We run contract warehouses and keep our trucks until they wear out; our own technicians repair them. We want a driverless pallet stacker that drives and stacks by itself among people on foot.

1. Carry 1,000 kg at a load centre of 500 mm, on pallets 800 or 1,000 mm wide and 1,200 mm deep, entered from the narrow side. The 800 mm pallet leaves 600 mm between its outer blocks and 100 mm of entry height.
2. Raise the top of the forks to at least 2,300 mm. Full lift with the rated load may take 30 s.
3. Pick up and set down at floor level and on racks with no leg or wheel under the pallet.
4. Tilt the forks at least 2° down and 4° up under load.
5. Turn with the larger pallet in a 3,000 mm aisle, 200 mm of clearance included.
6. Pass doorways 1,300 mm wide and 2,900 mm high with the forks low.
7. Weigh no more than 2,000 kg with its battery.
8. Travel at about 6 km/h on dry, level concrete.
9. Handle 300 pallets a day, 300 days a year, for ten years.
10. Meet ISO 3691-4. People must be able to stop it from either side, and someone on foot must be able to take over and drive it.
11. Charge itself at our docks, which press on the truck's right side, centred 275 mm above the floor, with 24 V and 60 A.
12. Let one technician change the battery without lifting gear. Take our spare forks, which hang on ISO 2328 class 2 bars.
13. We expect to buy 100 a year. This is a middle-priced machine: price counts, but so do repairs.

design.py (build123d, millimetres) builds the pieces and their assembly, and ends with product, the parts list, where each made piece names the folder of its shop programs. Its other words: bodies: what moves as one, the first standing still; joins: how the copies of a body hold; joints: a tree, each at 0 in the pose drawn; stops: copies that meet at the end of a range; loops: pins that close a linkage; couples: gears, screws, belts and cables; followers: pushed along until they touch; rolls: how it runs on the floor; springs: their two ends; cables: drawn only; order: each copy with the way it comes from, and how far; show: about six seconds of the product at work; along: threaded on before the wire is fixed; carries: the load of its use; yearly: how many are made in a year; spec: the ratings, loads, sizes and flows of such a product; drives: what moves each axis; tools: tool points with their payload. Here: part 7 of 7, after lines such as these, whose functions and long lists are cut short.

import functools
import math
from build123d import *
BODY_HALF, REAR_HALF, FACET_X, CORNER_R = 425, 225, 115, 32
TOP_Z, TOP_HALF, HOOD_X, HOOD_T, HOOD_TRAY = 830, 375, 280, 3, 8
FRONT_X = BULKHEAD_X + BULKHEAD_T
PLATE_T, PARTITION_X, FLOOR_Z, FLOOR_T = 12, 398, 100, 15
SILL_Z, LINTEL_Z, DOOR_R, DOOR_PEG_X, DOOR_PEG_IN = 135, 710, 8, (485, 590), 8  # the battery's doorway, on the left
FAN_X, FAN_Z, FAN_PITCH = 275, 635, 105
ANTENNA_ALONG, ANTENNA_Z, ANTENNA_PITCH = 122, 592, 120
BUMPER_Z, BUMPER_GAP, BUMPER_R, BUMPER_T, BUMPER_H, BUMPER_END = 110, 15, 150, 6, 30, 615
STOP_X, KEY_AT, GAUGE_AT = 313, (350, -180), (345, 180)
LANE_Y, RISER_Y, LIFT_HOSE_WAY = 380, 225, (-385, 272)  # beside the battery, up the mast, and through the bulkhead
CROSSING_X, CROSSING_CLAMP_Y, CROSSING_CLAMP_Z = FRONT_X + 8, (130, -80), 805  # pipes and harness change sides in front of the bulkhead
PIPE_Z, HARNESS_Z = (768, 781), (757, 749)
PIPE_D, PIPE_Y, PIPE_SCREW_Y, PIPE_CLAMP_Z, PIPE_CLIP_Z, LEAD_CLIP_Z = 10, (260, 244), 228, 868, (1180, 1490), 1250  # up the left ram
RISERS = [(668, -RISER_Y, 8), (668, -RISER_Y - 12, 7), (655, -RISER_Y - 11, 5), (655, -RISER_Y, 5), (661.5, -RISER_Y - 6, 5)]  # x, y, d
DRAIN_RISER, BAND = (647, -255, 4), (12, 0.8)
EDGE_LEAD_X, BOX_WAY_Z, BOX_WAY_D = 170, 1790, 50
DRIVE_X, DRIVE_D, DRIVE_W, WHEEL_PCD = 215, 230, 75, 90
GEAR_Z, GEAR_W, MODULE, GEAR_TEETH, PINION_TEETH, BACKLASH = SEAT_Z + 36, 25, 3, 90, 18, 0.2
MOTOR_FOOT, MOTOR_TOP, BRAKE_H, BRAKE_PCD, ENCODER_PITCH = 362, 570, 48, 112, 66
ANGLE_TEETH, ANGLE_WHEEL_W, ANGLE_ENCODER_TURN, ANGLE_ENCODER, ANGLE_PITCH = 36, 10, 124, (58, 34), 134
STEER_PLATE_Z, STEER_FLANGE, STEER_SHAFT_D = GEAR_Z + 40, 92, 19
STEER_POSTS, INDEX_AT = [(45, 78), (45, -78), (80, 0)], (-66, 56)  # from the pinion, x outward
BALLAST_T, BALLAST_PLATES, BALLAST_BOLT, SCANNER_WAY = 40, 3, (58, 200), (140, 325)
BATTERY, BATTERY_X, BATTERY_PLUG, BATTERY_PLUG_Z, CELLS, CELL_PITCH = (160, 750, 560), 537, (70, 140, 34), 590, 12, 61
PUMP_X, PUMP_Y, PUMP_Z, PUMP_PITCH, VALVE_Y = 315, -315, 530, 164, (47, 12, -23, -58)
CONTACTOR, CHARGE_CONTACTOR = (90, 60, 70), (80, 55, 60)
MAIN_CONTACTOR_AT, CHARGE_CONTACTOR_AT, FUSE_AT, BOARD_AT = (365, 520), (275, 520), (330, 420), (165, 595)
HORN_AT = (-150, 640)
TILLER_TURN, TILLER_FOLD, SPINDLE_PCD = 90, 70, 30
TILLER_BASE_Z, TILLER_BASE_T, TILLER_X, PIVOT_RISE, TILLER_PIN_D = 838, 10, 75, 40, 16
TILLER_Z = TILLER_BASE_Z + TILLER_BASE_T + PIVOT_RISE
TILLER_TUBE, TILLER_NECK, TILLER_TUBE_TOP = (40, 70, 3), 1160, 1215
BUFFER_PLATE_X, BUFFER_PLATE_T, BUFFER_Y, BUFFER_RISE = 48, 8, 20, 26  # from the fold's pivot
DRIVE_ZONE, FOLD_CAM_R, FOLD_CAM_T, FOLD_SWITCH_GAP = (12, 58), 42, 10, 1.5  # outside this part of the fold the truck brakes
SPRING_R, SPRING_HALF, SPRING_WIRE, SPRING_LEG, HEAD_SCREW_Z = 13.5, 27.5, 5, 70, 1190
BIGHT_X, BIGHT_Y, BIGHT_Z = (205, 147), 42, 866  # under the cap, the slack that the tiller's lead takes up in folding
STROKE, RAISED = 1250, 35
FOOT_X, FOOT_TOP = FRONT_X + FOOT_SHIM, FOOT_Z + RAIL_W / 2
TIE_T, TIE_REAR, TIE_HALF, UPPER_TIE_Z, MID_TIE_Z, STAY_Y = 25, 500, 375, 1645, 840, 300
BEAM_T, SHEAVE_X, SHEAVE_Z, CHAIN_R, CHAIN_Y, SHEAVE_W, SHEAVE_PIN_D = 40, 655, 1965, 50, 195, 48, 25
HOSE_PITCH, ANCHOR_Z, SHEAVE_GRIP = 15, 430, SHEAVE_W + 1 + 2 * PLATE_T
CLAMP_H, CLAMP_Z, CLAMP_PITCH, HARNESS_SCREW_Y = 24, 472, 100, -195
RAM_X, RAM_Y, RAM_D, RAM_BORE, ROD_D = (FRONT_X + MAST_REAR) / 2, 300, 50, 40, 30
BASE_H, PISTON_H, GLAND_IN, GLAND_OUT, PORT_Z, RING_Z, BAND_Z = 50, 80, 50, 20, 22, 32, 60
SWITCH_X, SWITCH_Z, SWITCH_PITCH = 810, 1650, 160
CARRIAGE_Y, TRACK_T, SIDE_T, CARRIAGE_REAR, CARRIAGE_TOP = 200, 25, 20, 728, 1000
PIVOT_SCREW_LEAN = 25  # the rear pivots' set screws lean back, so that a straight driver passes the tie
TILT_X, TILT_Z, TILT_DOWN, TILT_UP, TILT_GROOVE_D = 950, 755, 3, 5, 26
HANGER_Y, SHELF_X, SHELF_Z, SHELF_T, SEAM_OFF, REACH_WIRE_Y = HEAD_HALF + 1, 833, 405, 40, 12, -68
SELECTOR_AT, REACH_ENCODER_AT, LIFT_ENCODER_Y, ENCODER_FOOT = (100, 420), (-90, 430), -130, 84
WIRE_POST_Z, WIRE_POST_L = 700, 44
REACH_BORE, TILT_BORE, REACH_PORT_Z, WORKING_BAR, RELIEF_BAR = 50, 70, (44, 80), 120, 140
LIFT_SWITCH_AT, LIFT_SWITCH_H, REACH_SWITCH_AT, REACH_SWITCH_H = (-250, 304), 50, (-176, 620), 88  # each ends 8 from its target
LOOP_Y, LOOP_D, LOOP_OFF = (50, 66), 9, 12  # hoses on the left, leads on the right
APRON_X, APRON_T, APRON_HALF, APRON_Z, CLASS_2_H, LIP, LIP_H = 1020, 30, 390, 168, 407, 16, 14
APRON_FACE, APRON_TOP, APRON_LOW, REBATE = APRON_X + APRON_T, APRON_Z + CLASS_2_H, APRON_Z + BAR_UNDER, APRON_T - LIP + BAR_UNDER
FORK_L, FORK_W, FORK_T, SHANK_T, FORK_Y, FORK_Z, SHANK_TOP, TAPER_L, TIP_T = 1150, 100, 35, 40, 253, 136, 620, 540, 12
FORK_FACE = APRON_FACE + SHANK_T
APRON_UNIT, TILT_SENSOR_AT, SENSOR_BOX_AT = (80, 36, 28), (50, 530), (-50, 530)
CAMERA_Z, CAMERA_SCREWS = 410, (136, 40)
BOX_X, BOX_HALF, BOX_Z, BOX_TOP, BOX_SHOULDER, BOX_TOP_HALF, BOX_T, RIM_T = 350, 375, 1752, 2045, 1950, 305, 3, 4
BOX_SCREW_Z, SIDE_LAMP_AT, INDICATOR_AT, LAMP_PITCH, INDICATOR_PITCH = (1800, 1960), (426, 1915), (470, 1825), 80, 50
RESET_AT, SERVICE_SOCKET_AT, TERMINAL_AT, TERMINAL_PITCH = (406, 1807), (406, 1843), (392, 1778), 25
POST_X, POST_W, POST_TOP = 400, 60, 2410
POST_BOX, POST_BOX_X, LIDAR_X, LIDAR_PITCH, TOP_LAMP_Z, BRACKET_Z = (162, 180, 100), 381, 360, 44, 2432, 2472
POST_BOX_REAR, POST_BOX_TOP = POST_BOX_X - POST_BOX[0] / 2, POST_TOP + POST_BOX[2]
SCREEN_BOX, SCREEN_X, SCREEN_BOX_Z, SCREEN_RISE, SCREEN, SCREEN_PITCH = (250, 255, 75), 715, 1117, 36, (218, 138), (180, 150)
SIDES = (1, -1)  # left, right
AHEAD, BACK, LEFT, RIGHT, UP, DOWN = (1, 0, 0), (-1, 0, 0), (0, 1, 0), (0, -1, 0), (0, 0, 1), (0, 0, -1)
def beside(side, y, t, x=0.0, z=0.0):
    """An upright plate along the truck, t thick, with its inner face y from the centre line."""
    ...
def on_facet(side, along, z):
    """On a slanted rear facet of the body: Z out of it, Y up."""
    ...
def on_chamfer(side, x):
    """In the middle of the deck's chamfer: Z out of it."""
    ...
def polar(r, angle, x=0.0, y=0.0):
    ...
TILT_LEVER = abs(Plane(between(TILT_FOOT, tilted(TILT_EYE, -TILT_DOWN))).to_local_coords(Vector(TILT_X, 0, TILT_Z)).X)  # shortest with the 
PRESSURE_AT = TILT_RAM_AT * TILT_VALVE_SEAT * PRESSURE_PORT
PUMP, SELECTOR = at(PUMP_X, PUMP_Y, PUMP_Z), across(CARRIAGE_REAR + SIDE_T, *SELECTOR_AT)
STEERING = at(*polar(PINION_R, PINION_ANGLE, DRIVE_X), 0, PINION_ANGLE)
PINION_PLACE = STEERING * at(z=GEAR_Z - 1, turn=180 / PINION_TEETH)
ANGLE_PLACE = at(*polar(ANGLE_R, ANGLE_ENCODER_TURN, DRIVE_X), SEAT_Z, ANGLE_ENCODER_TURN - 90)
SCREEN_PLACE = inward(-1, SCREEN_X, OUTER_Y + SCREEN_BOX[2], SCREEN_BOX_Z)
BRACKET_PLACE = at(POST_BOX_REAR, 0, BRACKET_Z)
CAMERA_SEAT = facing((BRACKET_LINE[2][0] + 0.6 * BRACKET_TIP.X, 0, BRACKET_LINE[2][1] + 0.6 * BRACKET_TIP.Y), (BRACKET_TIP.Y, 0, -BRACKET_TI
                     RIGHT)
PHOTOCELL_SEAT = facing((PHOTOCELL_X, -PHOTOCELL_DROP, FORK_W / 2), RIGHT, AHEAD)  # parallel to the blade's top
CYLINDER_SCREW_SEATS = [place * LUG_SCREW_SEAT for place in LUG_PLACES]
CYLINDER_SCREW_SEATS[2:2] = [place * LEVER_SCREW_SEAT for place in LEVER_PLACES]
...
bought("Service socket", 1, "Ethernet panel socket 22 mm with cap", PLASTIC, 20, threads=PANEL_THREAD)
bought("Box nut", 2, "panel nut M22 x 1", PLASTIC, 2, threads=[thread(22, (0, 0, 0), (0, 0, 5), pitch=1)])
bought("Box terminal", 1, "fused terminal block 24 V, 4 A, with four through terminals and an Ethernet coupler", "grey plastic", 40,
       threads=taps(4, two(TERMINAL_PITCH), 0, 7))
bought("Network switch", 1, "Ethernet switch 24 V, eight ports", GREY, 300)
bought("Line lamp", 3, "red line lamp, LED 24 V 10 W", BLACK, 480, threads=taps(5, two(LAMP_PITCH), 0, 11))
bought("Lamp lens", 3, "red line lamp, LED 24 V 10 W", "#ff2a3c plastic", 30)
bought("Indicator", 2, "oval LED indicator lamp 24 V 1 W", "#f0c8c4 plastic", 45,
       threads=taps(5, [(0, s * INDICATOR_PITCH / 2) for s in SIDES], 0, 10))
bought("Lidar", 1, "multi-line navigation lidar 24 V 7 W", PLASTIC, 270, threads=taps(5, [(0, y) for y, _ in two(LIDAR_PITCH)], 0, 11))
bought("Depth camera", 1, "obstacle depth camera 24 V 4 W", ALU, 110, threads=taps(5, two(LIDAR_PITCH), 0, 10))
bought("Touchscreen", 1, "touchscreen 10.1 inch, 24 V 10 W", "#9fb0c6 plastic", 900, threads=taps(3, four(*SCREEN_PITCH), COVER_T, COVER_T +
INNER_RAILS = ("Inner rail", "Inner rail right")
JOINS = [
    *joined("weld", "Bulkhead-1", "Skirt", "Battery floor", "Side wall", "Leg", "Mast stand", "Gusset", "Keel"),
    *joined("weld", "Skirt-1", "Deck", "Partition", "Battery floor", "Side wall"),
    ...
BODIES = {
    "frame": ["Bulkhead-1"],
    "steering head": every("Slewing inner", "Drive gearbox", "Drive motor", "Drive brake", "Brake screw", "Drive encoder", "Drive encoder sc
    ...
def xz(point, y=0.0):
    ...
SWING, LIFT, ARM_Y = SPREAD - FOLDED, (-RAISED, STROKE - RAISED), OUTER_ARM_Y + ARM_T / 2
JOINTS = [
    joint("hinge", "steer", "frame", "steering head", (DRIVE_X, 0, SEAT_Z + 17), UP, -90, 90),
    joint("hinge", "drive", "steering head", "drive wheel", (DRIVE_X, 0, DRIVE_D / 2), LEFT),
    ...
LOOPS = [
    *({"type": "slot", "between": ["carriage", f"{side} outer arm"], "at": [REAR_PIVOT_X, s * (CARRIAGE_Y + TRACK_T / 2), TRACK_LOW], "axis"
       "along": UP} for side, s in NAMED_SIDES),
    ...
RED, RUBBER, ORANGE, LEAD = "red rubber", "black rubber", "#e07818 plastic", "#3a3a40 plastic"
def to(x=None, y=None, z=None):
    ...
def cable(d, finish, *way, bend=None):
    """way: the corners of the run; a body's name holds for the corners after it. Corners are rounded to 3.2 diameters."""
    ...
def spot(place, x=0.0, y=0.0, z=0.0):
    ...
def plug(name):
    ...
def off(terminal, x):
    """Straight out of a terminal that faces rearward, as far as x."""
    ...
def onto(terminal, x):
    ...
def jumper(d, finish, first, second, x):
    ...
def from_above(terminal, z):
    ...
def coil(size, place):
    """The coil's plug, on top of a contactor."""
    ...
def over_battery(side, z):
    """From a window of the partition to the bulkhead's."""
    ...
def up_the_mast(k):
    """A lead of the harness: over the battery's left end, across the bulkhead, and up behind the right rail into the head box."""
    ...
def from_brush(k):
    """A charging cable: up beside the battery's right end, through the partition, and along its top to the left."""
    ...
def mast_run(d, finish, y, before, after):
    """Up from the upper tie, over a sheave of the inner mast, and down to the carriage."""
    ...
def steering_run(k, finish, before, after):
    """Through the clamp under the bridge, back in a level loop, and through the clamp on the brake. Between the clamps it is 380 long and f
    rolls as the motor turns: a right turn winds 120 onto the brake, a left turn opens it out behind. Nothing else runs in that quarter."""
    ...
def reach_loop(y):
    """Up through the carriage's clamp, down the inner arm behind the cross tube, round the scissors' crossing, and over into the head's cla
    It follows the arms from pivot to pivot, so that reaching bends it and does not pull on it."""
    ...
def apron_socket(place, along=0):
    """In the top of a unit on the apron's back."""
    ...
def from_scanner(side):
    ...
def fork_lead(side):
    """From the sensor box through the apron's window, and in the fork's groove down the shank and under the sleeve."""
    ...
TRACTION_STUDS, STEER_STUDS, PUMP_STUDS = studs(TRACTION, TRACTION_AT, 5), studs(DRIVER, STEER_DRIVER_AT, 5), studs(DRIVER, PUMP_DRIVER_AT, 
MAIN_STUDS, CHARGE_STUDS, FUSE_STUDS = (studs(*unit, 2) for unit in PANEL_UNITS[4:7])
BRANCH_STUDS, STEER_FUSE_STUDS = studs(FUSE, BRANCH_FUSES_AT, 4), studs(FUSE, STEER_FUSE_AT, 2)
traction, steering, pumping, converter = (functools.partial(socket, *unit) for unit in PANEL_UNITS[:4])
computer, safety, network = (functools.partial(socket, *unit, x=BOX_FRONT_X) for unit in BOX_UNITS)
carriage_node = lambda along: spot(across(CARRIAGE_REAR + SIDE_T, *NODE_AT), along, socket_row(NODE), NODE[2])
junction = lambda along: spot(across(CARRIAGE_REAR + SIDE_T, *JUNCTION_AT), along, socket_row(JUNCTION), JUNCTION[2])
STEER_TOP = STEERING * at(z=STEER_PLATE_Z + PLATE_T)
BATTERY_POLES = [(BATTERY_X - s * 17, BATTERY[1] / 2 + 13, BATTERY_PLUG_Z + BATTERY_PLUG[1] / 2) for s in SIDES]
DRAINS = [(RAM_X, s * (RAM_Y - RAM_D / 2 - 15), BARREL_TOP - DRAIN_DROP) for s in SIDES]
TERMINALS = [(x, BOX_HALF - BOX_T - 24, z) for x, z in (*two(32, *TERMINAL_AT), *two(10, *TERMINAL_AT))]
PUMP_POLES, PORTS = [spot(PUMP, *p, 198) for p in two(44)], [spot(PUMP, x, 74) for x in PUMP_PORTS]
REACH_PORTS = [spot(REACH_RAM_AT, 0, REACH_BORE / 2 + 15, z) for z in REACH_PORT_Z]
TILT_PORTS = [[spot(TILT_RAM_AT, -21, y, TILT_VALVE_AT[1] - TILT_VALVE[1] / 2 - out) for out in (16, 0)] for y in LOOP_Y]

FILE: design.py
# Rails: the battery gives 24 V over 70 mm2 through its 350 A plug, the 300 A fuse and the 350 A main contactor (225 A when it lifts while driving)
# to the traction controller (250 A peak; three phases of 25 mm2 to the drive motor), the pump controller (200 A peak, 35 mm2 to the pump motor) and,
# through a 50 A fuse, the steering driver (6 mm2; three phases, each from its own terminal, to the steering motor). The brush plate charges with 60 A
# over 16 mm2 through the charge contactor and an 80 A fuse. The converter, behind a 25 A fuse (4 mm2) and switched on by the key, gives 24 V, 16 A,
# of which 12.7 A at most are drawn: by the stop board (5.7 A), the head box with the carriage (6.8 A) and the fan. The gauge lies across the battery
# itself, behind a 2 A fuse, and reports the charge by CAN: the computer goes to charge, and lifting is locked out at 80% discharge.
# Stopping has two channels. The safety controller reads both contacts of each stop button with test pulses, the 8.2 kohm safety edge, both outputs
# of each scanner and of the tiller's fold switch, and the drive encoder's two tracks. Each of its two outputs feeds one force-guided relay of the
# stop board and one torque-off input of the traction controller. The relays' contacts, in series, feed the main contactor, the brake and the four
# valve coils (lift, lower, out, back). The reset button works only when both relays and the contactor's mirror contact have fallen back.
# With the tiller upright or right down its throttle is dead and the brake is on; pulling it into the driving zone ends driverless travel.
# The scanners cannot see past the forks, so forks first the safety controller allows 0.3 m/s (ISO 3691-4).
# It also allows no more than that, on a gentle ramp, unless both outputs of the lift switch (forks under 500) and of the reach switch (scissors
# folded) are on. It chooses the scanners' fields and the speed in a turn by the angle encoder on the ring gear, which has a safe CAN of its own.
# Two complementary pairs of its outputs go through the stop board to both scanners, and select one of four fields: ahead, left, right or creep.
# The stop board also drives the charge contactor and the horn, reads the tiller head and its angle sensor, and joins the three drivers by CAN.
# Drive encoder: traction controller. Steering encoder and index switch: steering driver. Lamps, indicators and mast switch: safety controller.
# Screen, depth camera and antenna: computer. Lidar and service socket: network switch; the lidar takes its 24 V from the computer's supply terminals.
# The carriage lead starts at the head box's terminal: 24 V and the computer's second CAN, Ethernet from the network switch, and a pair for the
# safety controller. The junction box on the carriage splits it: CAN to the carriage node, Ethernet straight on to the pallet camera, the pair to the
# reach switch. The carriage node's two 4-20 mA inputs read the tilt sensor and the pressure sensor, through the sensor box.
POWER_CABLES = [
    cable(14, RED, BATTERY_POLES[0], to(z=774), to(y=282), to(195), *onto(FUSE_STUDS[0], 195)),
    cable(14, RUBBER, BATTERY_POLES[1], to(z=774), to(y=248), to(250), *onto(TRACTION_STUDS[1], 262)),
    jumper(14, RED, FUSE_STUDS[1], MAIN_STUDS[1], 274), jumper(14, RED, MAIN_STUDS[0], TRACTION_STUDS[0], 274),
    jumper(11, RED, MAIN_STUDS[0], PUMP_STUDS[0], 262), jumper(11, RUBBER, TRACTION_STUDS[1], PUMP_STUDS[1], 240),
    jumper(6, RED, PUMP_STUDS[0], STEER_FUSE_STUDS[1], 318),
    cable(6, RED, *off(STEER_FUSE_STUDS[0], 230), to(y=230, z=520), to(300, 216, 640), *onto(STEER_STUDS[0], 300)),
    jumper(6, RUBBER, PUMP_STUDS[1], STEER_STUDS[1], 292),
    *(steering_run(k, ORANGE, off(stud, 278 - 12 * k), [to(DRIVE_X + x, y), to(z=MOTOR_TOP + 12)])
      for k, (stud, (x, y)) in enumerate(zip(TRACTION_STUDS[:1:-1], PHASE_STUDS))),
    cable(11, RED, *off(PUMP_STUDS[0], 308), to(z=440), to(330, -100), to(z=770), *from_above(PUMP_POLES[0], 770)),
    cable(11, RUBBER, *off(PUMP_STUDS[2], 309), to(y=-100), to(300, -110, 770), *from_above(PUMP_POLES[1], 770)),
    jumper(8, RED, FUSE_STUDS[1], BRANCH_STUDS[0], 325), jumper(8, RED, BRANCH_STUDS[2], CHARGE_STUDS[0], 300),
    cable(8, RED, *from_brush(0), to(y=336), (245, 336, 765), (245, 390, 715), to(z=440), to(240, 300), to(302, 262), *onto(CHARGE_STUDS[1], 302)),
    cable(8, RUBBER, *from_brush(1), to(y=312), (290, 312, 775), *onto(TRACTION_STUDS[1], 290)),
    *(cable(6, ORANGE, *off(stud, 272 + 9 * k), to(y=60, z=702), to(y=-50 - 5 * k), *from_above(spot(STEER_TOP, 10 * k - 10, -8, 233), 702))
      for k, stud in enumerate(STEER_STUDS[2:])),
    jumper(5, RED, BRANCH_STUDS[1], converter(-34), 333), jumper(5, RUBBER, PUMP_STUDS[1], converter(-24), 325),
]
BODY_LEADS = [
    cable(5, LEAD, *off(converter(36), 332), to(y=80, z=424), to(336, -82), to(z=765), *from_above((*KEY_AT, TOP_Z - 40), 765)),
    cable(6, LEAD, *off(converter(-4), 226), to(y=178, z=545), (315, 178, 560), *onto(plug("supply"), 345)),
    cable(4, LEAD, *off(converter(-14), 215), to(y=260, z=400), (225, 410, 420), to(z=FAN_Z - 60)),
    cable(3, RED, *off(BRANCH_STUDS[3], 345), to(y=230, z=480), to(z=750), *from_above((GAUGE_AT[0], GAUGE_AT[1] + 14, TOP_Z - 40), 765)),
    cable(3, RUBBER, *off(TRACTION_STUDS[1], 306), to(y=320, z=722), to(y=215), *from_above((GAUGE_AT[0] - 14, GAUGE_AT[1], TOP_Z - 40), 765)),
    cable(4, LEAD, *off(steering(9), 326), to(z=745), *from_above((GAUGE_AT[0], GAUGE_AT[1] - 14, TOP_Z - 40), 772)),
    cable(5, LEAD, *off(plug("left stop"), 330), to(y=242), to(z=735), to(STOP_X, 325, 738), spot(on_chamfer(1, STOP_X), z=-44.5)),
    cable(5, LEAD, *off(plug("right stop"), 320), to(y=86, z=625), to(z=795), to(STOP_X, -300), to(y=-335, z=750),
          spot(on_chamfer(-1, STOP_X), z=-44.5)),
    cable(5, LEAD, *off(plug("tiller"), 330), to(y=100, z=660), to(312, 2.5, 678), to(DRIVE_X), to(z=735), "tiller base", to(z=BIGHT_Z),
          to(BIGHT_X[0], BIGHT_Y), to(BIGHT_X[1]), to(y=0, z=TILLER_Z + 30), to(TILLER_X + BUFFER_PLATE_X + BUFFER_PLATE_T),
          "tiller", to(TILLER_X + 35), to(TILLER_X), to(z=TILLER_TUBE_TOP)),
    cable(4, LEAD, *off(plug("tiller"), 338), to(y=96, z=654), to(320, -2.5, 678), to(DRIVE_X), to(z=735), "tiller base", to(z=868),
          to(190, 0, TILLER_Z), to(TILLER_X + FOLD_CAM_R + FOLD_SWITCH_GAP + 52)),
    cable(4, LEAD, *off(plug("tiller sensor"), 340), to(y=90, z=645), to(z=716), to(y=30), to(280, 0), (DRIVE_X + 29, 0, 716)),
    cable(4, LEAD, *off(plug("horn"), 350), *onto((PARTITION_X - 32, HORN_AT[0], HORN_AT[1] - 55), 350)),
    steering_run(3, LEAD, [*off(plug("brake"), 308), to(250, 170, 605), to(236, 215, 612)],
                 [to(*polar(45, -25, DRIVE_X)), to(z=MOTOR_TOP + BRAKE_H)]),
    steering_run(4, LEAD, [*off(traction(60), 262), to(225, 228, 620)], [to(*polar(25, -15, DRIVE_X))]),
    cable(5, LEAD, *off(plug("main coil"), 360), to(y=250, z=578), *from_above(coil(CONTACTOR, MAIN_CONTACTOR_AT), 578)),
    cable(4, LEAD, *off(plug("charge coil"), 340), to(y=240, z=566), *from_above(coil(CHARGE_CONTACTOR, CHARGE_CONTACTOR_AT), 566)),
    jumper(7, LEAD, plug("drives"), traction(20), 292), jumper(4, LEAD, traction(40), steering(-16), 304),
    jumper(4, LEAD, steering(-38), pumping(-38), 289),
    cable(5, LEAD, *off(steering(20), 272), to(y=60, z=692), to(y=-50), *from_above(spot(STEER_TOP, 0, 14, 233), 692)),
    cable(4, LEAD, *off(steering(34), 281), to(y=60, z=692), to(y=-85), *from_above(spot(STEERING, *INDEX_AT, STEER_PLATE_Z + 48), 680)),
    cable(4, LEAD, spot(EDGE_LEAD, z=BUMPER_GAP + BUMPER_T), to(y=395), (SCANNER_WAY[0] + 7, SCANNER_WAY[1] + 5, 172), to(z=345), (275, 151, 380),
          *onto(plug("edge"), 275)),
    cable(5, LEAD, *from_scanner(1), to(y=220, z=400), (265, 137, 420), *onto(plug("scanners"), 265)),
    cable(5, LEAD, *from_scanner(-1), to(199, -275, 375), to(y=-200), (345, -150, 430), to(y=60), to(340, 100, 545), *onto(plug("scanners"), 340)),
    *(cable(4, LEAD, *off(plug("valves"), 350 + 5 * k), to(y=-100, z=480 - 8 * k), to(y=-200), to(180 - 8 * k, -210),
            *onto(spot(PUMP, -115, y), 180 - 8 * k)) for k, y in enumerate(VALVE_Y)),
]
MAST_LEADS = [
    cable(8, LEAD, *off(plug("mast"), 315), to(y=228, z=660), to(z=HARNESS_Z[0]), to(368, 285), *up_the_mast(0), to(360), to(y=-120, z=1800),
          to(395, -60, 1815), *onto(safety(40), 395)),
    cable(7, LEAD, *off(converter(30), 250), to(y=110, z=470), to(z=590), to(300, 105, 680), to(z=HARNESS_Z[1]), to(368, 200), *up_the_mast(1),
          to(385), *onto(computer(70), 385)),
    cable(5, LEAD, spot(on_facet(-1, ANTENNA_ALONG, ANTENNA_Z)), spot(on_facet(-1, ANTENNA_ALONG, ANTENNA_Z), z=-40), to(z=738), to(240, -385),
          to(345), (388, -359, 768), to(420), to(472, -LANE_Y - 12), to(545), to(575, -LANE_Y, 794), to(FRONT_X - 11, -346), to(y=-262),
          to(655, -236), to(z=BOX_WAY_Z - 12), to(440), to(410, -270), *onto(computer(82), 400)),
    cable(7, LEAD, *off(computer(30), 395), to(y=-213, z=BOX_WAY_Z - 2), to(655), to(z=1200), to(620, -250, SCREEN_BOX_Z),
          spot(SCREEN_PLACE, 95, 0, 30)),
    cable(5, LEAD, *off(safety(-35), 400), to(y=232, z=BOX_WAY_Z), to(600), to(680, 364), to(SWITCH_X), to(z=SWITCH_Z + 62)),
    cable(5, LEAD, spot(ANGLE_PLACE, 0, ANGLE_ENCODER[0] / 2, 16), spot(ANGLE_PLACE, 0, 70, 16), to(150, 250), to(372, 215), to(y=-90), to(z=792),
          to(y=-160), to(380, -200), to(560), to(610, RISERS[3][1]), to(RISERS[3][0]), to(z=BOX_WAY_Z - 12), to(450), to(y=20, z=1800),
          to(412, 41, 1825), *onto(safety(49), 412)),
    cable(5, LEAD, (RISERS[4][0], LIFT_SWITCH_AT[0], LIFT_SWITCH_AT[1] + 20), to(z=830), to(y=RISERS[4][1], z=920), to(z=BOX_WAY_Z + 10), to(465),
          to(y=100), to(412, 133, 1825), *onto(safety(-43), 412)),
    cable(5, LEAD, *off(safety(-15), TERMINALS[3][0] + 20), to(z=1815), (TERMINALS[3][0], 200, TERMINAL_AT[1]), TERMINALS[3]),
    cable(5, LEAD, *off(safety(20), 410), to(y=20, z=1885), to(y=-50), *onto(computer(-75), 406)),
    cable(5, LEAD, *off(network(28), 420), to(y=150, z=1900), to(y=-60, z=1900), *onto(computer(-60), 400)),
    cable(4, LEAD, *off(safety(30), 380), (380, -200, 1796), to(RESET_AT[0], -310, RESET_AT[1]), to(y=26 - BOX_HALF)),
    cable(5, LEAD, *off(network(19), 372), (372, 120, 1890), to(y=-220), to(SERVICE_SOCKET_AT[0], -310, SERVICE_SOCKET_AT[1]), to(y=26 - BOX_HALF)),
    cable(7, LEAD, *off(computer(-85), TERMINALS[1][0]), to(y=-20, z=TERMINAL_AT[1]), TERMINALS[1]),
    cable(5, LEAD, *off(network(-10), TERMINALS[2][0] + 15), to(TERMINALS[2][0], 290, TERMINAL_AT[1]), TERMINALS[2]),
    cable(4, LEAD, *off(safety(-20), 385), (SIDE_LAMP_AT[0], 300, SIDE_LAMP_AT[1]), to(y=BOX_HALF)),
    cable(4, LEAD, *off(safety(-10), 375), (400, 290, INDICATOR_AT[1]), to(INDICATOR_AT[0], 330), to(y=BOX_HALF)),
    cable(4, LEAD, *off(safety(10), 365), (365, -280, SIDE_LAMP_AT[1]), to(SIDE_LAMP_AT[0], -320), to(y=-BOX_HALF)),
    cable(4, LEAD, *off(safety(0), 362), (362, -60, INDICATOR_AT[1]), to(y=-290), to(INDICATOR_AT[0], -330), to(y=-BOX_HALF)),
    cable(4, LEAD, *off(safety(-28), 390), (POST_X - 10, 0, 1980), to(z=TOP_LAMP_Z), to(POST_BOX_REAR)),
    cable(6, LEAD, *off(network(10), 410), (POST_X + 6, 8, 1990), to(z=2440), (LIDAR_X, 2.5, 2480), to(z=POST_BOX_TOP)),
    cable(4, LEAD, *off(computer(-28), 412), (POST_X + 14, -6, 1990), to(z=2465), (LIDAR_X, -3.5, 2490), to(z=POST_BOX_TOP)),
    cable(5, LEAD, *off(computer(-40), 400), (POST_X + 4, -10, 1990), to(z=2455), (330, 0, BRACKET_Z), to(270),
          spot(BRACKET_PLACE * CAMERA_SEAT, z=-22), spot(BRACKET_PLACE * CAMERA_SEAT)),
]
CARRIAGE_LEADS = [
    mast_run(9, LEAD, 0, [TERMINALS[0], to(y=218, z=BOX_WAY_Z - 8), to(548), to(z=1600), to(540, 60), to(y=0, z=1560), to(SHEAVE_X - CHAIN_R),
                          to(z=UPPER_TIE_Z + TIE_T)],
             [(SHEAVE_X + CHAIN_R, 0, CLAMP_Z + CLAMP_H), to(z=380), to(775), to(808, -70, 330), *onto(junction(39), 808)]),
    cable(5, LEAD, "carriage", *off(junction(15), 796), *onto(carriage_node(5), 796)),
    cable(5, LEAD, "carriage", *off(junction(-38), 794), to(y=REACH_SWITCH_AT[0] - 6, z=250), to(775, z=330),
          to(z=REACH_SWITCH_AT[1] - 20)),
    cable(5, LEAD, "carriage", *off(carriage_node(39), 796), to(y=-55, z=305), (760, -40, 345), to(y=40), (774, 58, 373), spot(SELECTOR, -18, -47, 26)),
    cable(5, LEAD, "carriage", *off(carriage_node(15), 796), to(z=REACH_ENCODER_AT[1] - 12)),
    cable(5, LEAD, "carriage", *off(carriage_node(-38), 796), to(z=300), to(756, -148, 350), to(z=690), to(765, -185, 770), to(z=1036), to(y=-40),
          to(706), to(y=LIFT_ENCODER_Y + 62)),
    cable(LOOP_D, LEAD, "carriage", *off(junction(3), 808), to(z=325), to(772, -126, 400), to(z=520), *reach_loop(-LOOP_Y[0]), to(y=-58, z=470),
          to(z=CAMERA_Z - 40), "fork carriage", to(985, 0), to(APRON_FACE)),
    cable(LOOP_D, LEAD, "carriage", *off(carriage_node(-20), 809), to(z=325), to(772, -140, 400), to(z=530), *reach_loop(-LOOP_Y[1])[:-1], to(z=595),
          "fork carriage", *from_above(apron_socket(SENSOR_BOX_AT, -10), 580)),
    cable(4, LEAD, "fork carriage", apron_socket(SENSOR_BOX_AT, 14), to(z=566), *from_above(apron_socket(TILT_SENSOR_AT), 566)),
    cable(4, LEAD, "tilt cylinder", spot(PRESSURE_AT, z=40), spot(PRESSURE_AT, z=60), "head", (885, -64, 310), (932, -70, 345), to(z=480),
          "fork carriage", (985, -72, 490), (APRON_X - 8, SENSOR_BOX_AT[0], 490), to(z=SENSOR_BOX_AT[1] - APRON_UNIT[1] / 2)),
    *(fork_lead(s) for s in SIDES),
    cable(1.5, "steel", "carriage", (FRONT_X + WIRE_POST_L + 2, LIFT_ENCODER_Y, CARRIAGE_TOP + 4), "frame", to(z=WIRE_POST_Z + 5)),
    cable(1.5, "steel", "carriage", (CARRIAGE_REAR + SIDE_T + 62, REACH_WIRE_Y, SHELF_Z + SHELF_T / 2), "head", to(SHELF_X - 2.5)),
]
HOSES = [
    cable(11, RUBBER, PORTS[0], to(y=-194), (372, -245, 755), to(y=-346), to(420), to(480, LIFT_HOSE_WAY[0]), to(580), to(z=LIFT_HOSE_WAY[1]),
          to(RAM_X), to(y=-RAM_Y - RAM_D / 2 - 16)),
    cable(11, RUBBER, *((RAM_X, s * (RAM_Y - RAM_D / 2 - 16), FOOT_TOP + PORT_Z) for s in SIDES)),
    *(cable(11, RUBBER, port, to(y=-202), (372, -215 + 10 * s, z), to(y=-346), *over_battery(-1, z), to(CROSSING_X, -232), to(y=-200))
      for s, port, z in zip((-1, 1), PORTS[1:], PIPE_Z)),
    *(cable(PIPE_D, BRIGHT, (CROSSING_X, -200, z), to(y=y), to(z=1560 + 10 * s), to(SHEAVE_X - CHAIN_R, s * HOSE_PITCH), to(z=UPPER_TIE_Z + TIE_T))
      for s, y, z in zip(SIDES, PIPE_Y, PIPE_Z)),  # steel pipes, joined to the hoses by unions that are not drawn
    *(mast_run(11, RUBBER, s * HOSE_PITCH, [(SHEAVE_X - CHAIN_R, s * HOSE_PITCH, UPPER_TIE_Z + TIE_T), to(z=UPPER_TIE_Z + TIE_T + CLAMP_H)],
               [(SHEAVE_X + CHAIN_R, s * HOSE_PITCH, CLAMP_Z + CLAMP_H), to(z=408 + 9 * s), to(775), to(y=SELECTOR_AT[0] - 32)]) for s in SIDES),
    *(cable(9, RUBBER, "carriage", spot(SELECTOR, 32, up, 34), to(y=y), to(z=port[2]), "reach cylinder", (port[0], 75, port[2]), port)
      for y, up, port in zip((180, 164), (9, -9), REACH_PORTS)),
    *(cable(LOOP_D, RUBBER, "carriage", spot(SELECTOR, y + 26 - SELECTOR_AT[0], 30, LOOP_OFF), to(z=520), *reach_loop(y), to(ports[0][0], z=470),
            to(z=400), "tilt cylinder", *ports) for y, ports in zip(LOOP_Y, TILT_PORTS)),
    cable(4, PLASTIC, DRAINS[1], to(y=-240), to(*DRAIN_RISER[:2], 1590), to(z=900), to(y=-250, z=790), to(620), to(y=-340), to(578, -LANE_Y + 6), to(472),
          to(420, -355), to(230), to(y=-250, z=600), *from_above(spot(PUMP, -85, 78, -16), 560)),
    cable(4, PLASTIC, DRAINS[0], to(y=235), to(647, 190, 1620), to(y=-215), to(y=-255, z=1560)),  # its tee is not drawn
]
CHAINS = [mast_run(12, DARK, s * CHAIN_Y, [(SHEAVE_X - CHAIN_R, s * CHAIN_Y, UPPER_TIE_Z + 88), to(z=UPPER_TIE_Z + 100)],
                   [(SHEAVE_X + CHAIN_R, s * CHAIN_Y, ANCHOR_Z + 100), to(z=ANCHOR_Z + 88)]) for s in SIDES]
CABLES = [*POWER_CABLES, *BODY_LEADS, *MAST_LEADS, *CARRIAGE_LEADS, *HOSES, *CHAINS]


# ---- Order of assembly
def put(names, way=None, travel=400, **words):
    copies = every(*([names] if isinstance(names, str) else names))
    return {"put": copies, **({"from": [round(v, 5) for v in way], "travel": travel} if way else {}), **words}

def from_sides(name, travel=200, inwardly=False, first=1, count=None):
    """The left half of a piece's copies from the left and the right half from the right, or each from the middle."""
    half = (count or COUNT[name]) // 2
    return [put(some(name, *range(first + k * half, first + (k + 1) * half)), (0, -s if inwardly else s, 0), travel) for k, s in enumerate(SIDES)]


def group(name, *steps):
    return {"group": name, "steps": list(steps)}


def way_out(place, sign=1):
    return tuple(Plane(place).z_dir * sign)


def load_wheel(k, s):
    out, back, bearing = (0, s, 0), (0, -s, 0), lambda n: [f"Wheel bearing inner-{n}", f"Wheel bearing outer-{n}"]
    return [group(f"load wheel {k}", put(f"Wheel hub-{k}"), put(f"Load tyre-{k}", out, 110), put(bearing(2 * k - 1), out, 110),
                  put(f"Hub spacer-{k}", out, 110), put(bearing(2 * k), out, 110), put(f"Hub circlip-{k}", out, 40),
                  put(f"Axle spacer-{2 * k - 1}", back, 40), put(f"Axle spacer-{2 * k}", out, 40), put(f"Hub screw-{k}", out, 40),
                  put(f"Axle shim-{2 * k + 1}", back, 20), put(f"Axle shim-{2 * k + 2}", out, 20)), put(f"@load wheel {k}", UP, 300),
            put(f"Wheel axle-{k}", out, 170), put(f"Axle shim-{k}", back, 30), put(f"Axle circlip-{k}", back, 30)]


def corner(k, s):
    out, corners = way_out(on_facet(s, 0, 0)), range(4 * k - 3, 4 * k + 1)
    return [group(f"scanner {k}", put(f"Scanner bracket-{k}"), put(some("Corner nut", *corners), way_out(on_facet(s, 0, 0), -1), 20),
                  put(f"Scanner-{k}", DOWN, 60), put(some("Scanner screw", 2 * k - 1, 2 * k), UP, 60)),
            *(put(f"Ballast plate-{3 * k - n}", DOWN, 320) for n in range(BALLAST_PLATES)), put(f"@scanner {k}", DOWN, 200),
            put(some("Corner screw", *corners), out, 40)]


def lift_ram(k):
    return [group(f"ram barrel {k}", put(f"Ram barrel-{k}"), put(f"Ram base-{k}", DOWN, 60), put(f"Ram collar-{k}", UP, 40)),
            group(f"ram piston {k}", put(f"Ram piston-{k}"), put(f"Piston seal-{k}", DOWN, 60), put(f"Guide band-{k}", UP, 40),
                  put(f"Ram rod-{k}", UP, 60), put(f"Piston screw seal-{k}", DOWN, 40), put(f"Piston screw-{k}", DOWN, 110)),
            group(f"ram {k}", put(f"@ram barrel {k}"), put(f"@ram piston {k}", UP, 1400), put(f"Ram gland-{k}", UP, 450),
                  put(f"Rod wiper-{k}", UP, 400), put(f"Gland circlip-{k}", UP, 400)), put(f"@ram {k}", UP, 1900)]


def pinned(k):
    return [put(f"Cylinder pin-{k}", LEFT, 55.2), put(f"Cylinder shim-{k}", RIGHT, 20), put(f"Cylinder circlip-{k}", RIGHT, 20),
            put(some("Cylinder set screw", 2 * k - 1, 2 * k), way_out(CYLINDER_SCREW_SEATS[2 * k - 1]), 20)]


def outer_arm(k, s):
    out = (0, s, 0)
    return [group(f"outer arm {k}", put(f"Outer arm-{k}"), put([f"Arm bush-{k + 2}", f"Centre bush-{k}"], out, 50)),
            put(f"Thrust washer-{2 * k - 1}", out, 60), put(f"@outer arm {k}", out, 60), put([f"Thrust washer-{2 * k}", f"Centre shim-{k}"], out, 20),
            put(f"Centre cap-{k}", out, 20), put(some("Centre screw", *range(4 * k - 3, 4 * k + 1)), out, 40)]


def anchor(k):
    return [group(f"anchor {k}", put(f"Chain anchor-{k}"), put(f"Anchor lock nut-{k}", DOWN, 70)), put(f"@anchor {k}", UP, 60),
            put(f"Anchor nut-{k}", DOWN, 30)]


def fork(k, s):
    down = way_out(beside(s, 0, 0) * PHOTOCELL_SEAT)
    return [group(f"fork {k}", put(f"Fork-{k}"), put(f"Photocell-{k}", down, 30), put(some("Photocell screw", 2 * k - 1, 2 * k), down, 30),
                  put(f"Fork sleeve-{k}", UP, 60)), put(f"@fork {k}", (0, s, 0), 200)]


ORDER = [
    # Chassis weldment
    put("Skirt"), put("Partition", AHEAD, 300), put("Deck", UP, 600), put("Battery floor", AHEAD, 300), put("Battery guide", AHEAD, 200),
    put("Bulkhead", AHEAD, 100), put(["Side wall", "Lintel"], UP, 600), put("Lid tab", UP, 150), put("Rear post", UP, 100),
    put("Leg", AHEAD, 100), put("Mast stand", UP, 700), put("Stand screw", BACK, 60), put("Stand front screw", AHEAD, 30),
    put("Gusset", AHEAD, 500), put("Keel", DOWN, 60), put("Wheel cheek", AHEAD, 100),
    put(["Bulkhead trim", "Lift hose grommet"], AHEAD, 40), put("Deck grommet", UP, 40),
    put("Roller bed", UP, 760), put("Bed screw", UP, 60), put("Battery stop-2", UP, 100), put(some("Battery screw", 3, 4), UP, 100),
    # Running gear
    *load_wheel(1, 1), *load_wheel(2, -1), put("Axle set screw", DOWN, 40), put("Wheel guard", AHEAD, 40), put("Guard screw", AHEAD, 40),
    *corner(1, 1), *corner(2, -1), put("Ballast screw", DOWN, 200),
    *(put([f"Caster plate-{k}", f"Caster fork-{k}", f"Caster wheel-{k}"], DOWN, 200) for k in (1, 2)), put("Caster screw", DOWN, 200),
    # Drive and steering
    put("Drive plate washer", UP, 40), put("Drive plate", UP, 600), put("Drive plate screw", UP, 60),
    put("Slewing dowel", UP, 40), put(["Slewing outer", "Slewing inner"], UP, 600), put("Slewing screw", UP, 60),
    group("drive unit", put(["Drive gearbox", "Drive motor", "Drive hub"]), put(["Drive wheel", "Drive tyre"], RIGHT, 200),
          put("Wheel screw", RIGHT, 80), put("Drive brake", UP, 60), put("Brake screw", UP, 80), put("Drive encoder", UP, 40),
          put("Drive encoder screw", UP, 40)),
    put("@drive unit", DOWN, 700), put("Ring gear", UP, 500), put("Ring gear screw", UP, 300), put("Index vane", UP, 300),
    put("Vane screw", UP, 300), put("Steering post", UP, 520),
    group("steering gear", put("Steering plate"), put(["Steering motor", "Steering shaft"], UP, 80), put("Steering motor screw", UP, 260),
          put("Pinion", DOWN, 60), put("Pinion set screw", way_out(PINION_PLACE * SET_SCREW_SEAT), 30), put("Index switch", UP, 40),
          put("Index nut-1", UP, 60), put("Index nut-2", DOWN, 20)),
    put("@steering gear", UP, 500), put("Steering post washer", UP, 260), put("Steering post screw", UP, 260),
    put(["Angle encoder", "Angle wheel"], UP, 100), put("Angle encoder screw", UP, 100), put("Motor clamp", UP, 60), put("Motor clamp screw", UP, 60),
    # Hydraulics and electrics
    put(["Pump manifold", "Pump motor", "Oil tank"], UP, 520), put("Pump screw", BACK, 40), put("Horn", UP, 300), put("Horn screw", BACK, 30),
    group("panel", put("Electrical panel"),
          put(["Traction controller", "Steering driver", "Pump controller", "Converter", "Contactor", "Charge contactor", "Main fuse",
               "Branch fuses", "Steering fuse"], BACK, 40),
          put("Unit screw", BACK, 90), put("Board spacer", BACK, 90), put("Stop board", BACK, 90), put("Board screw", BACK, 90)),
    put("@panel", UP, 480), put(some("Panel screw", 1, 2), path=[[-40, 0, 0], [0, 60, 0], [-60, 0, 0], [0, 0, 50], [-340, 0, 0]]),
    put(some("Panel screw", 3, 4), BACK, 40), put("Partition trim", AHEAD, 40),
    # Outer mast and rams
    group("outer mast", put("Mast foot"), put(["Outer rail left", "Outer rail right"], AHEAD, 60), put("Mid tie", BACK, 160),
          put("Upper tie", BACK, 300), put("Box stay", BACK, 100), put("Top tie", BACK, 400), *from_sides("Trunnion", 40),
          put("Tie gusset", BACK, 200), put("Chain beam", BACK, 200), *from_sides("Rail plug", 30), *from_sides("Rail screw", 30),
          *from_sides("Trunnion shim", 50)),
    put("@outer mast", path=[[0, 0, 25], [1100, 0, 0]]), put("Trunnion cap", UP, 100), put("Trunnion screw", UP, 100),
    put("Foot shim", UP, 170), put("Foot washer", AHEAD, 200), put("Foot screw", AHEAD, 200),
    put("Lift switch", AHEAD, 200), put(some("Safety switch screw", 1, 2), AHEAD, 200),
    *lift_ram(1), *lift_ram(2), *from_sides("Drain fitting", 40, True),
    *(put(name, path=[[0, s * 60, 0], [0, 0, 300]]) for name, s in zip(every("Port plug", "Burst valve"), SIDES * 2)),
    *from_sides("Ram clamp screw", 60), *anchor(1), *anchor(2),
    put("Tie clamp", UP, 60), put(some("Clamp screw", 1, 2), UP, 60), put("Harness clamp", AHEAD, 60), put("Clamp screw-5", AHEAD, 60),
    put(["Crossing clamp", "Pipe clamp", "Wire post"], AHEAD, 60), put([*some("Clamp screw", 6, 7), "Pipe clamp screw", "Lift wire screw"], AHEAD, 80),
    put("Pipe clip", RIGHT, 40), put("Lead clip", LEFT, 40), put("Clip band", in_place="threaded"),
    # Inner mast
    group("inner mast", put("Cross beam"), put("Sheave hanger", DOWN, 60), put(INNER_RAILS, AHEAD, 60), put("Lower tie", BACK, 60),
          put("Switch cam", AHEAD, 40), *from_sides("Roller stub", 40, count=4), *from_sides("Mast roller", 60, count=4),
          *from_sides("Carriage stop", 60, True, count=2)),
    put("@inner mast", UP, 2050), put("Rod screw", UP, 80),
    # Carriage, scissors, head and fork carriage
    group("scissors", put("Cross tube"), *from_sides("Arm lever", 160), *from_sides("Inner arm", 40), *from_sides("Arm bush", 50, count=2),
          *from_sides("Centre pin", 80, True), *from_sides("Arm clamp", 20, True), *from_sides("Arm clamp screw", 90, True),
          *outer_arm(1, 1), *outer_arm(2, -1)),
    group("head", put("Head beam"), put("Head side", BACK, 150), put("Head rib", BACK, 150), put("Head shelf", AHEAD, 180),
          put(some("Cylinder lug", 3, 4), DOWN, 400), *from_sides("Pivot boss", 60, first=3, count=2), *from_sides("Head cheek", 40),
          put("Reach wire screw", BACK, 30), put("Loop clamp-2", BACK, 120), put(some("Loop clamp screw", 3, 4), BACK, 120)),
    group("apron", put("Apron"), put("Tilt hanger", BACK, 150), put(some("Cylinder lug", 5, 6), BACK, 150),
          *from_sides("Tilt bush", 40), put(["Tilt sensor", "Sensor box"], BACK, 40), put("Apron unit screw", BACK, 40)),
    group("tilt ram", put(["Tilt cylinder", "Tilt rod"]), put("Tilt valve", LEFT, 40), put("Tilt valve screw", LEFT, 40),
          put("Pressure sensor", way_out(PRESSURE_AT), 40)),
    group("carriage", put("Carriage back"), *from_sides("Carriage side", 40), put("Chain lug", BACK, 60), put(some("Cylinder lug", 1, 2), AHEAD, 200),
          *from_sides("Pivot boss", 60, True, count=2), *from_sides("Roller stub", 40, first=5, count=4), put("Carriage tie", AHEAD, 60),
          put(["Selector valve", "Wire encoder-2"], AHEAD, 200), put(some("Carriage screw", 3, 4, 5, 6), AHEAD, 200), put("Carriage clamp", BACK, 60),
          put(some("Clamp screw", 3, 4), BACK, 60), put(["Carriage node", "Junction box", "Reach switch"], AHEAD, 200), put("Loop clamp-1", UP, 120),
          put(["Node screw", "Junction screw", *some("Safety switch screw", 3, 4), *some("Loop clamp screw", 1, 2)], AHEAD, 200),
          put(["Reach cylinder", "Reach rod"], AHEAD, 200), *pinned(1),
          put("@scissors", AHEAD, 250), *pinned(2), *from_sides("Pivot pin", 125, count=2), *from_sides("Pivot shim", 20, True, count=2),
          *from_sides("Pivot circlip", 20, True, count=2), *from_sides("Track stub", 80, first=3, count=2),
          *from_sides("Stub cap", 20, True, 3, 2), *from_sides("Stub screw", 40, True, 3, 2), *from_sides("Track roller", 60, first=3, count=2),
          *from_sides("Track circlip", 20, first=3, count=2), put("@head", AHEAD, 200), *from_sides("Pivot pin", 125, True, 3, 2),
          *from_sides("Pivot shim", 10, first=3, count=2), *from_sides("Pivot circlip", 20, first=3, count=2),
          *from_sides("Track stub", 80, True, count=2), *from_sides("Stub cap", 20, count=2), *from_sides("Stub screw", 40, count=2),
          *from_sides("Track roller", 60, True, count=2), *from_sides("Track circlip", 20, True, count=2),
          put(some("Pivot set screw", 1, 2), xz(polar(1, 90 + PIVOT_SCREW_LEAN)), 200), put(some("Pivot set screw", 3, 4), UP, 200),
          put("@tilt ram", AHEAD, 200), *pinned(3), put("Head cover", UP, 250), put("Head cover screw", UP, 150),
          put("Head front screw", AHEAD, 30),
          put("@apron", AHEAD, 150), *from_sides("Tilt pin", 60), put("Tilt set screw", DOWN, 60), *pinned(4), *fork(1, 1), *fork(2, -1),
          put("Fork latch screw", UP, 80), *from_sides("Mast roller", 60, first=5, count=4), *anchor(3), *anchor(4)),
    put("@carriage", UP, 2050), *from_sides("Carriage stop", 60, True, 3, 2), put("Wire encoder-1", UP, 100),
    put(some("Carriage screw", 1, 2), UP, 100),
    *(put([f"Sheave race-{k}", f"Chain sheave-{k}"], AHEAD, 300) for k in (1, 2)), put("Hose pulley", AHEAD, 300),
    put("Sheave pin-1", RIGHT, 85), put(some("Sheave pin", 2), LEFT, 85), put("Sheave pin-3", RIGHT, 85),
    put(some("Sheave shim", 1, 3), LEFT, 20), put("Sheave shim-2", RIGHT, 20), put(some("Sheave circlip", 1, 3), LEFT, 20),
    put("Sheave circlip-2", RIGHT, 20), put("Sheave set screw", DOWN, 40),
    # Pallet camera and backrest
    put("Pallet camera", AHEAD, 60), put("Pallet camera screw", AHEAD, 60),
    group("backrest", put("Backrest frame"), put("Backrest bar", AHEAD, 80), put("Backrest upright", AHEAD, 80)), put("@backrest", UP, 900),
    *from_sides("Backrest screw", 60),
    # Head box, post and screen
    group("head box", put("Box shell"), put("Box front", AHEAD, 40), put("Box floor", DOWN, 40), put("Box rim", BACK, 40), put("Post", UP, 40),
          put("Post floor", UP, 40), put(["Reset button", "Service socket"], RIGHT, 40), put("Box nut", LEFT, 40),
          put("Box terminal", path=[[0, -60, 40], [-100, 0, 0]]), put("Terminal screw", LEFT, 20),
          *(step for k, s in ((1, 1), (2, -1))
            for step in (put([f"Line lamp-{k}", f"Lamp lens-{k}"], (0, s, 0), 40), put(f"Indicator-{k}", (0, s, 0), 40),
                         put(some("Lamp screw", 2 * k - 1, 2 * k, 2 * k + 3, 2 * k + 4), (0, -s, 0), 40)))),
    put("@head box", BACK, 300), put("Box grommet", BACK, 200), put("Box screw", BACK, 200),
    put(["Computer", "Safety controller", "Network switch"], BACK, 200), put("Box unit screw", BACK, 200),
    put("Box lid", BACK, 40), put("Box lid screw", BACK, 40),
    group("camera", put("Camera bracket"), put("Bracket nut", BACK, 15), put("Depth camera", way_out(CAMERA_SEAT), 40),
          put("Depth camera screw", way_out(CAMERA_SEAT, -1), 15)),
    group("post box", put("Post box"), put("Lidar", UP, 40), put(some("Post screw", 1, 2), DOWN, 120), put(["Line lamp-3", "Lamp lens-3"], BACK, 40),
          put("@camera", path=[[0, 0, 100]]), put(some("Post screw", 3, 4, 5, 6), AHEAD, 30), put("Post grommet", AHEAD, 30)),
    put("@post box", UP, 120), put(some("Post box screw", 1, 2), RIGHT, 30), put(some("Post box screw", 3, 4), LEFT, 30),
    put("Screen back", RIGHT, 100), put(["Screen back screw", "Screen grommet"], RIGHT, 100),
    group("screen", put("Screen box"), put("Touchscreen", LEFT, 90), put("Screen screw", RIGHT, 20)),
    put("@screen", RIGHT, 100), put(some("Screen box screw", 1, 2), UP, 30), put(some("Screen box screw", 3, 4), DOWN, 30),
    put(["Mast switch", "Switch lever"], LEFT, 60), put("Mast switch screw", LEFT, 60),
    # Tiller, covers and bumper
    group("tiller bearing", put("Tiller housing"), put(["Tiller bearing inner-1", "Tiller bearing outer-1"], UP, 70),
          put("Housing circlip", UP, 70), put("Tiller spacer", UP, 70),
          put(["Tiller bearing inner-2", "Tiller bearing outer-2"], UP, 70), put(some("Turn stop", 1, 2), UP, 30), put("Wave spring", UP, 40),
          put("Friction plate", UP, 40), put("Tiller spindle", UP, 130), put("Spindle circlip", DOWN, 60), put("Turn stop-3", AHEAD, 40)),
    group("bridge", put("Bridge"), put("@tiller bearing", UP, 60), put("Housing screw", DOWN, 60),
          put(["Tiller sensor", "Sensor rotor"], DOWN, 50), put("Tiller sensor screw", DOWN, 40), put("Rotor set screw", RIGHT, 30),
          put("Bridge clamp", DOWN, 40), put("Bridge clamp screw", DOWN, 120)),
    put("@bridge", UP, 200), put(some("Bridge screw", 1, 2), path=[[40, 0, 0], [0, 0, 200]]), put(some("Bridge screw", 3, 4), UP, 40),
    group("rear cover", put("Rear cover"), put("Cover peg", LEFT, 20), put("Cover hook", RIGHT, 20), put("Fan", RIGHT, 60),
          put("Fan guard", LEFT, 20), put("Fan screw", LEFT, 30), put("Antenna", way_out(on_facet(-1, 0, 0)), 30),
          put("Antenna screw", way_out(on_facet(-1, 0, 0), -1), 30)),
    put("@rear cover", BACK, 500), put("Cover screw", BACK, 30), put("Hood post", UP, 100), put("Hood", UP, 150), put("Hood washer", UP, 30),
    put("Hood screw", UP, 130),
    group("console", put("Console"),
          *(step for k, s in ((1, 1), (2, -1))
            for step in (put(f"Stop collar-{k}", way_out(on_chamfer(s, 0)), 20), put(f"Stop button-{k}", way_out(on_chamfer(s, 0)), 60),
                         put(f"Button nut-{k}", way_out(on_chamfer(s, 0), -1), 60))), put(["Key switch", "Battery gauge"], UP, 60),
          put(["Button nut-3", "Gauge nut"], DOWN, 60)),
    put("@console", UP, 150), put(some("Lid screw", 1, 2, 3), UP, 30), put("Battery lid", path=[[0, 0, 8], [-50, 0, 0], [0, 0, 120]]),
    *(put(f"Lid screw-{k}", way_out(place), 30) for k, place in enumerate([*LID_SCREWS, *LID_TAB_SCREWS], 4)),
    group("tiller base", put("Tiller base"), put(["Tiller lug", "Fold stop", "Buffer plate"], UP, 60), put("Damper post", UP, 90),
          put(["Tiller buffer", "Buffer pad"], BACK, 40), put("Fold switch", AHEAD, 40), put(some("Buffer nut", 1, 2), AHEAD, 60),
          put(["Tiller damper", "Damper rod"], way_out(DAMPER_PLACE, -1), 70), put("Buffer nut-3", way_out(DAMPER_PLACE), 42)),
    put("@tiller base", UP, 100), put("Tiller base screw", UP, 40), put("Tiller cap", UP, 120), put("Tiller cap screw", UP, 110),
    put("Tiller spring", UP, 120),
    group("tiller arm", put("Tiller arm"), put(["Fold cam", "Striker"], AHEAD, 20), put("Tiller nut", path=[[-5, 0, 0], [0, 0, 50]]),
          put("Tiller grommet", AHEAD, 20)),
    put("@tiller arm", UP, 150),
    put("Tiller pin", LEFT, 120), put("Tiller shim", RIGHT, 30), put("Tiller circlip", RIGHT, 30), put("Tiller set screw", UP, 50),
    put(["Tiller head", "Butterfly", "Belly button", "Horn key", "Lift key"], UP, 80), put("Tiller head screw", AHEAD, 30),
    put(["Brush plate", "Brush bar"], RIGHT, 40), put("Brush screw", RIGHT, 40),
    put("Bumper rail", BACK, 700), put("Bumper spacer", UP, 60), put(some("Bumper screw", 1, 2), LEFT, 40),
    put(some("Bumper screw", 3, 4), RIGHT, 40), put(some("Bumper screw", 5, 6), BACK, 40),
    put("Safety edge", BACK, 700),

    # The battery rolls in from the left, as it does in service
    put(["Battery", "Battery plug"], LEFT, 950), put("Battery stop-1", path=[[0, 0, 45], [0, 200, 0]]),
    put(some("Battery screw", 1, 2), path=[[0, 0, 90], [0, 200, 0]]), put("Door magnet", LEFT, 40),
    group("door", put("Battery door"), put("Door peg", RIGHT, 20)),
    put("@door", path=[[0, 0, DOOR_PEG_IN + 2], [0, 200, 0]], turn={"at": [BATTERY_X, BODY_HALF, SILL_Z], "axis": BACK, "angle": 2}),
]


def lifted(height):
    """The rams' stroke, and the turn that chains and hoses give their sheaves."""
    return {"lift": height, **dict.fromkeys(("left sheave", "right sheave", "hose pulley"), round(math.degrees(height / CHAIN_R)))}


def tilt_torque(bar):
    """In Nm: the piston's push at its shortest lever."""
    return round(bar / 10 * math.pi * TILT_BORE ** 2 / 4 * TILT_LEVER / 1000)


PAYLOAD, LOAD_CENTRE = 1000, 500
product = {
    "name": "Autonomous walkie reach stacker, 1,000 kg",
    "yearly": 100,
    "pieces": PIECES, "bodies": BODIES, "joins": JOINS, "joints": JOINTS, "loops": LOOPS,
    "couples": [
        {"follows": "steering pinion", "drive": "steer", "ratio": -GEAR_TEETH / PINION_TEETH, "between": ["Pinion-1", "Ring gear-1"]},
        {"follows": "angle wheel", "drive": "steer", "ratio": -GEAR_TEETH / ANGLE_TEETH, "between": ["Angle wheel-1", "Ring gear-1"]},
        {"follows": "fork lift", "drive": "lift", "ratio": 1, "cable": True},  # the chains double the rams' stroke
    ],
    "followers": [{"joint": "switch lever", "between": ["Switch lever-1", "Switch cam-1"], "toward": -1},
                  {"joint": "tiller damper", "between": ["Damper rod-1", "Striker-1"], "toward": 1}],
    "stops": [
        {"joint": "lift", "at": LIFT[0], "between": ["Ram piston-1", "Ram base-1"]},
        {"joint": "lift", "at": LIFT[1], "between": ["Ram piston-1", "Ram gland-1"]},
        {"joint": "fork lift", "at": LIFT[0], "between": ["Mast roller-5", "Carriage stop-1"]},
        {"joint": "fork lift", "at": LIFT[1], "between": ["Mast roller-6", "Carriage stop-3"]},
        {"joint": "tiller turn", "at": TILLER_TURN, "between": ["Turn stop-3", "Turn stop-1"]},
        {"joint": "tiller turn", "at": -TILLER_TURN, "between": ["Turn stop-3", "Turn stop-2"]},
        {"joint": "tiller fold", "at": 0, "between": ["Tiller arm-1", "Buffer pad-1"]},
        {"joint": "tiller fold", "at": TILLER_FOLD, "between": ["Tiller arm-1", "Fold stop-1"]},
    ],
    "springs": [{"copy": "Tiller spring-1", "from": ["tiller base", [TILLER_X + SPRING_R, -SPRING_HALF, TILLER_Z - PIVOT_RISE - 9]],
                 "to": ["tiller", [TILLER_X + TILLER_TUBE[0] / 2 - TILLER_TUBE[2] - SPRING_WIRE / 2, SPRING_HALF, TILLER_Z + SPRING_LEG]]}],
    "rolls": {"along": AHEAD, "driven_by": "drive",
              "wheels": [["drive", "Drive tyre-1"], ["left load wheel", "Load tyre-1"], ["right load wheel", "Load tyre-2"],
                         ["left caster wheel", "Caster wheel-1"], ["right caster wheel", "Caster wheel-2"]]},
    # Rated at 12 MPa, peak at the relief valve's 14 MPa. The cylinders' torques are those at their shortest lever.
    # What holds the three hydraulic axes is no brake but a check or counterbalance valve
    "drives": [
        {"joint": "drive", "by": ["Drive motor-1", "Drive hub-1"], "rated": 105, "peak": 220, "speed": 830, "brake": True},
        {"joint": "steer", "by": ["Steering motor-1", "Steering shaft-1"], "rated": 230, "peak": 460, "speed": 60},
        {"joint": "lift", "by": ["Ram barrel-1", "Ram rod-1"], "rated": 30100, "peak": 35100, "speed": 53, "brake": True},
        {"joint": "reach", "by": ["Reach cylinder-1", "Reach rod-1"], "rated": 2600, "peak": 3050, "speed": 10, "brake": True},
        {"joint": "tilt", "by": ["Tilt cylinder-1", "Tilt rod-1"], "rated": tilt_torque(WORKING_BAR), "peak": tilt_torque(RELIEF_BAR), "speed": 2,
         "brake": True},
    ],
    "tools": [{"on": "Fork-1", "at": [FORK_FACE + LOAD_CENTRE, 0, FORK_Z], "payload_kg": PAYLOAD}],
    "carries": [{"on": every("Fork"), "newtons": PAYLOAD * 9.81}],
    "cables": CABLES,
    "order": ORDER,
    "show": [
        {"light": True, "seconds": 0.3},
        {"move": {"steer": 50, "tiller turn": 50, "tiller fold": 45}, "seconds": 0.8},
        {"move": {"steer": 0, "tiller turn": 0, "tiller fold": 0}, "seconds": 0.6},
        {"move": {"drive": 250, **lifted(-RAISED)}, "seconds": 1},
        {"move": {"reach": round(SWING, 1)}, "seconds": 1},
        {"move": {"tilt": TILT_UP, **lifted(80)}, "seconds": 0.6},
        {"move": {"reach": 0}, "seconds": 0.8},
        {"move": lifted(LIFT[1]), "seconds": 1.4},
        {"move": {"reach": round(SWING, 1), "tilt": 0}, "seconds": 1},
    ],
    "spec": {"grams": 1740000, "volts": 24, "loads": [{"in": "Ram barrel-1", "bar": RELIEF_BAR}],
             "flows": [{"of": "oil", "bar": RELIEF_BAR, "bore": 6,
                        **{end: [RAM_X, -RAM_Y + s * (RAM_D / 2 + 14), FOOT_TOP + PORT_Z] for end, s in (("in", -1), ("out", 1))}}]},
}
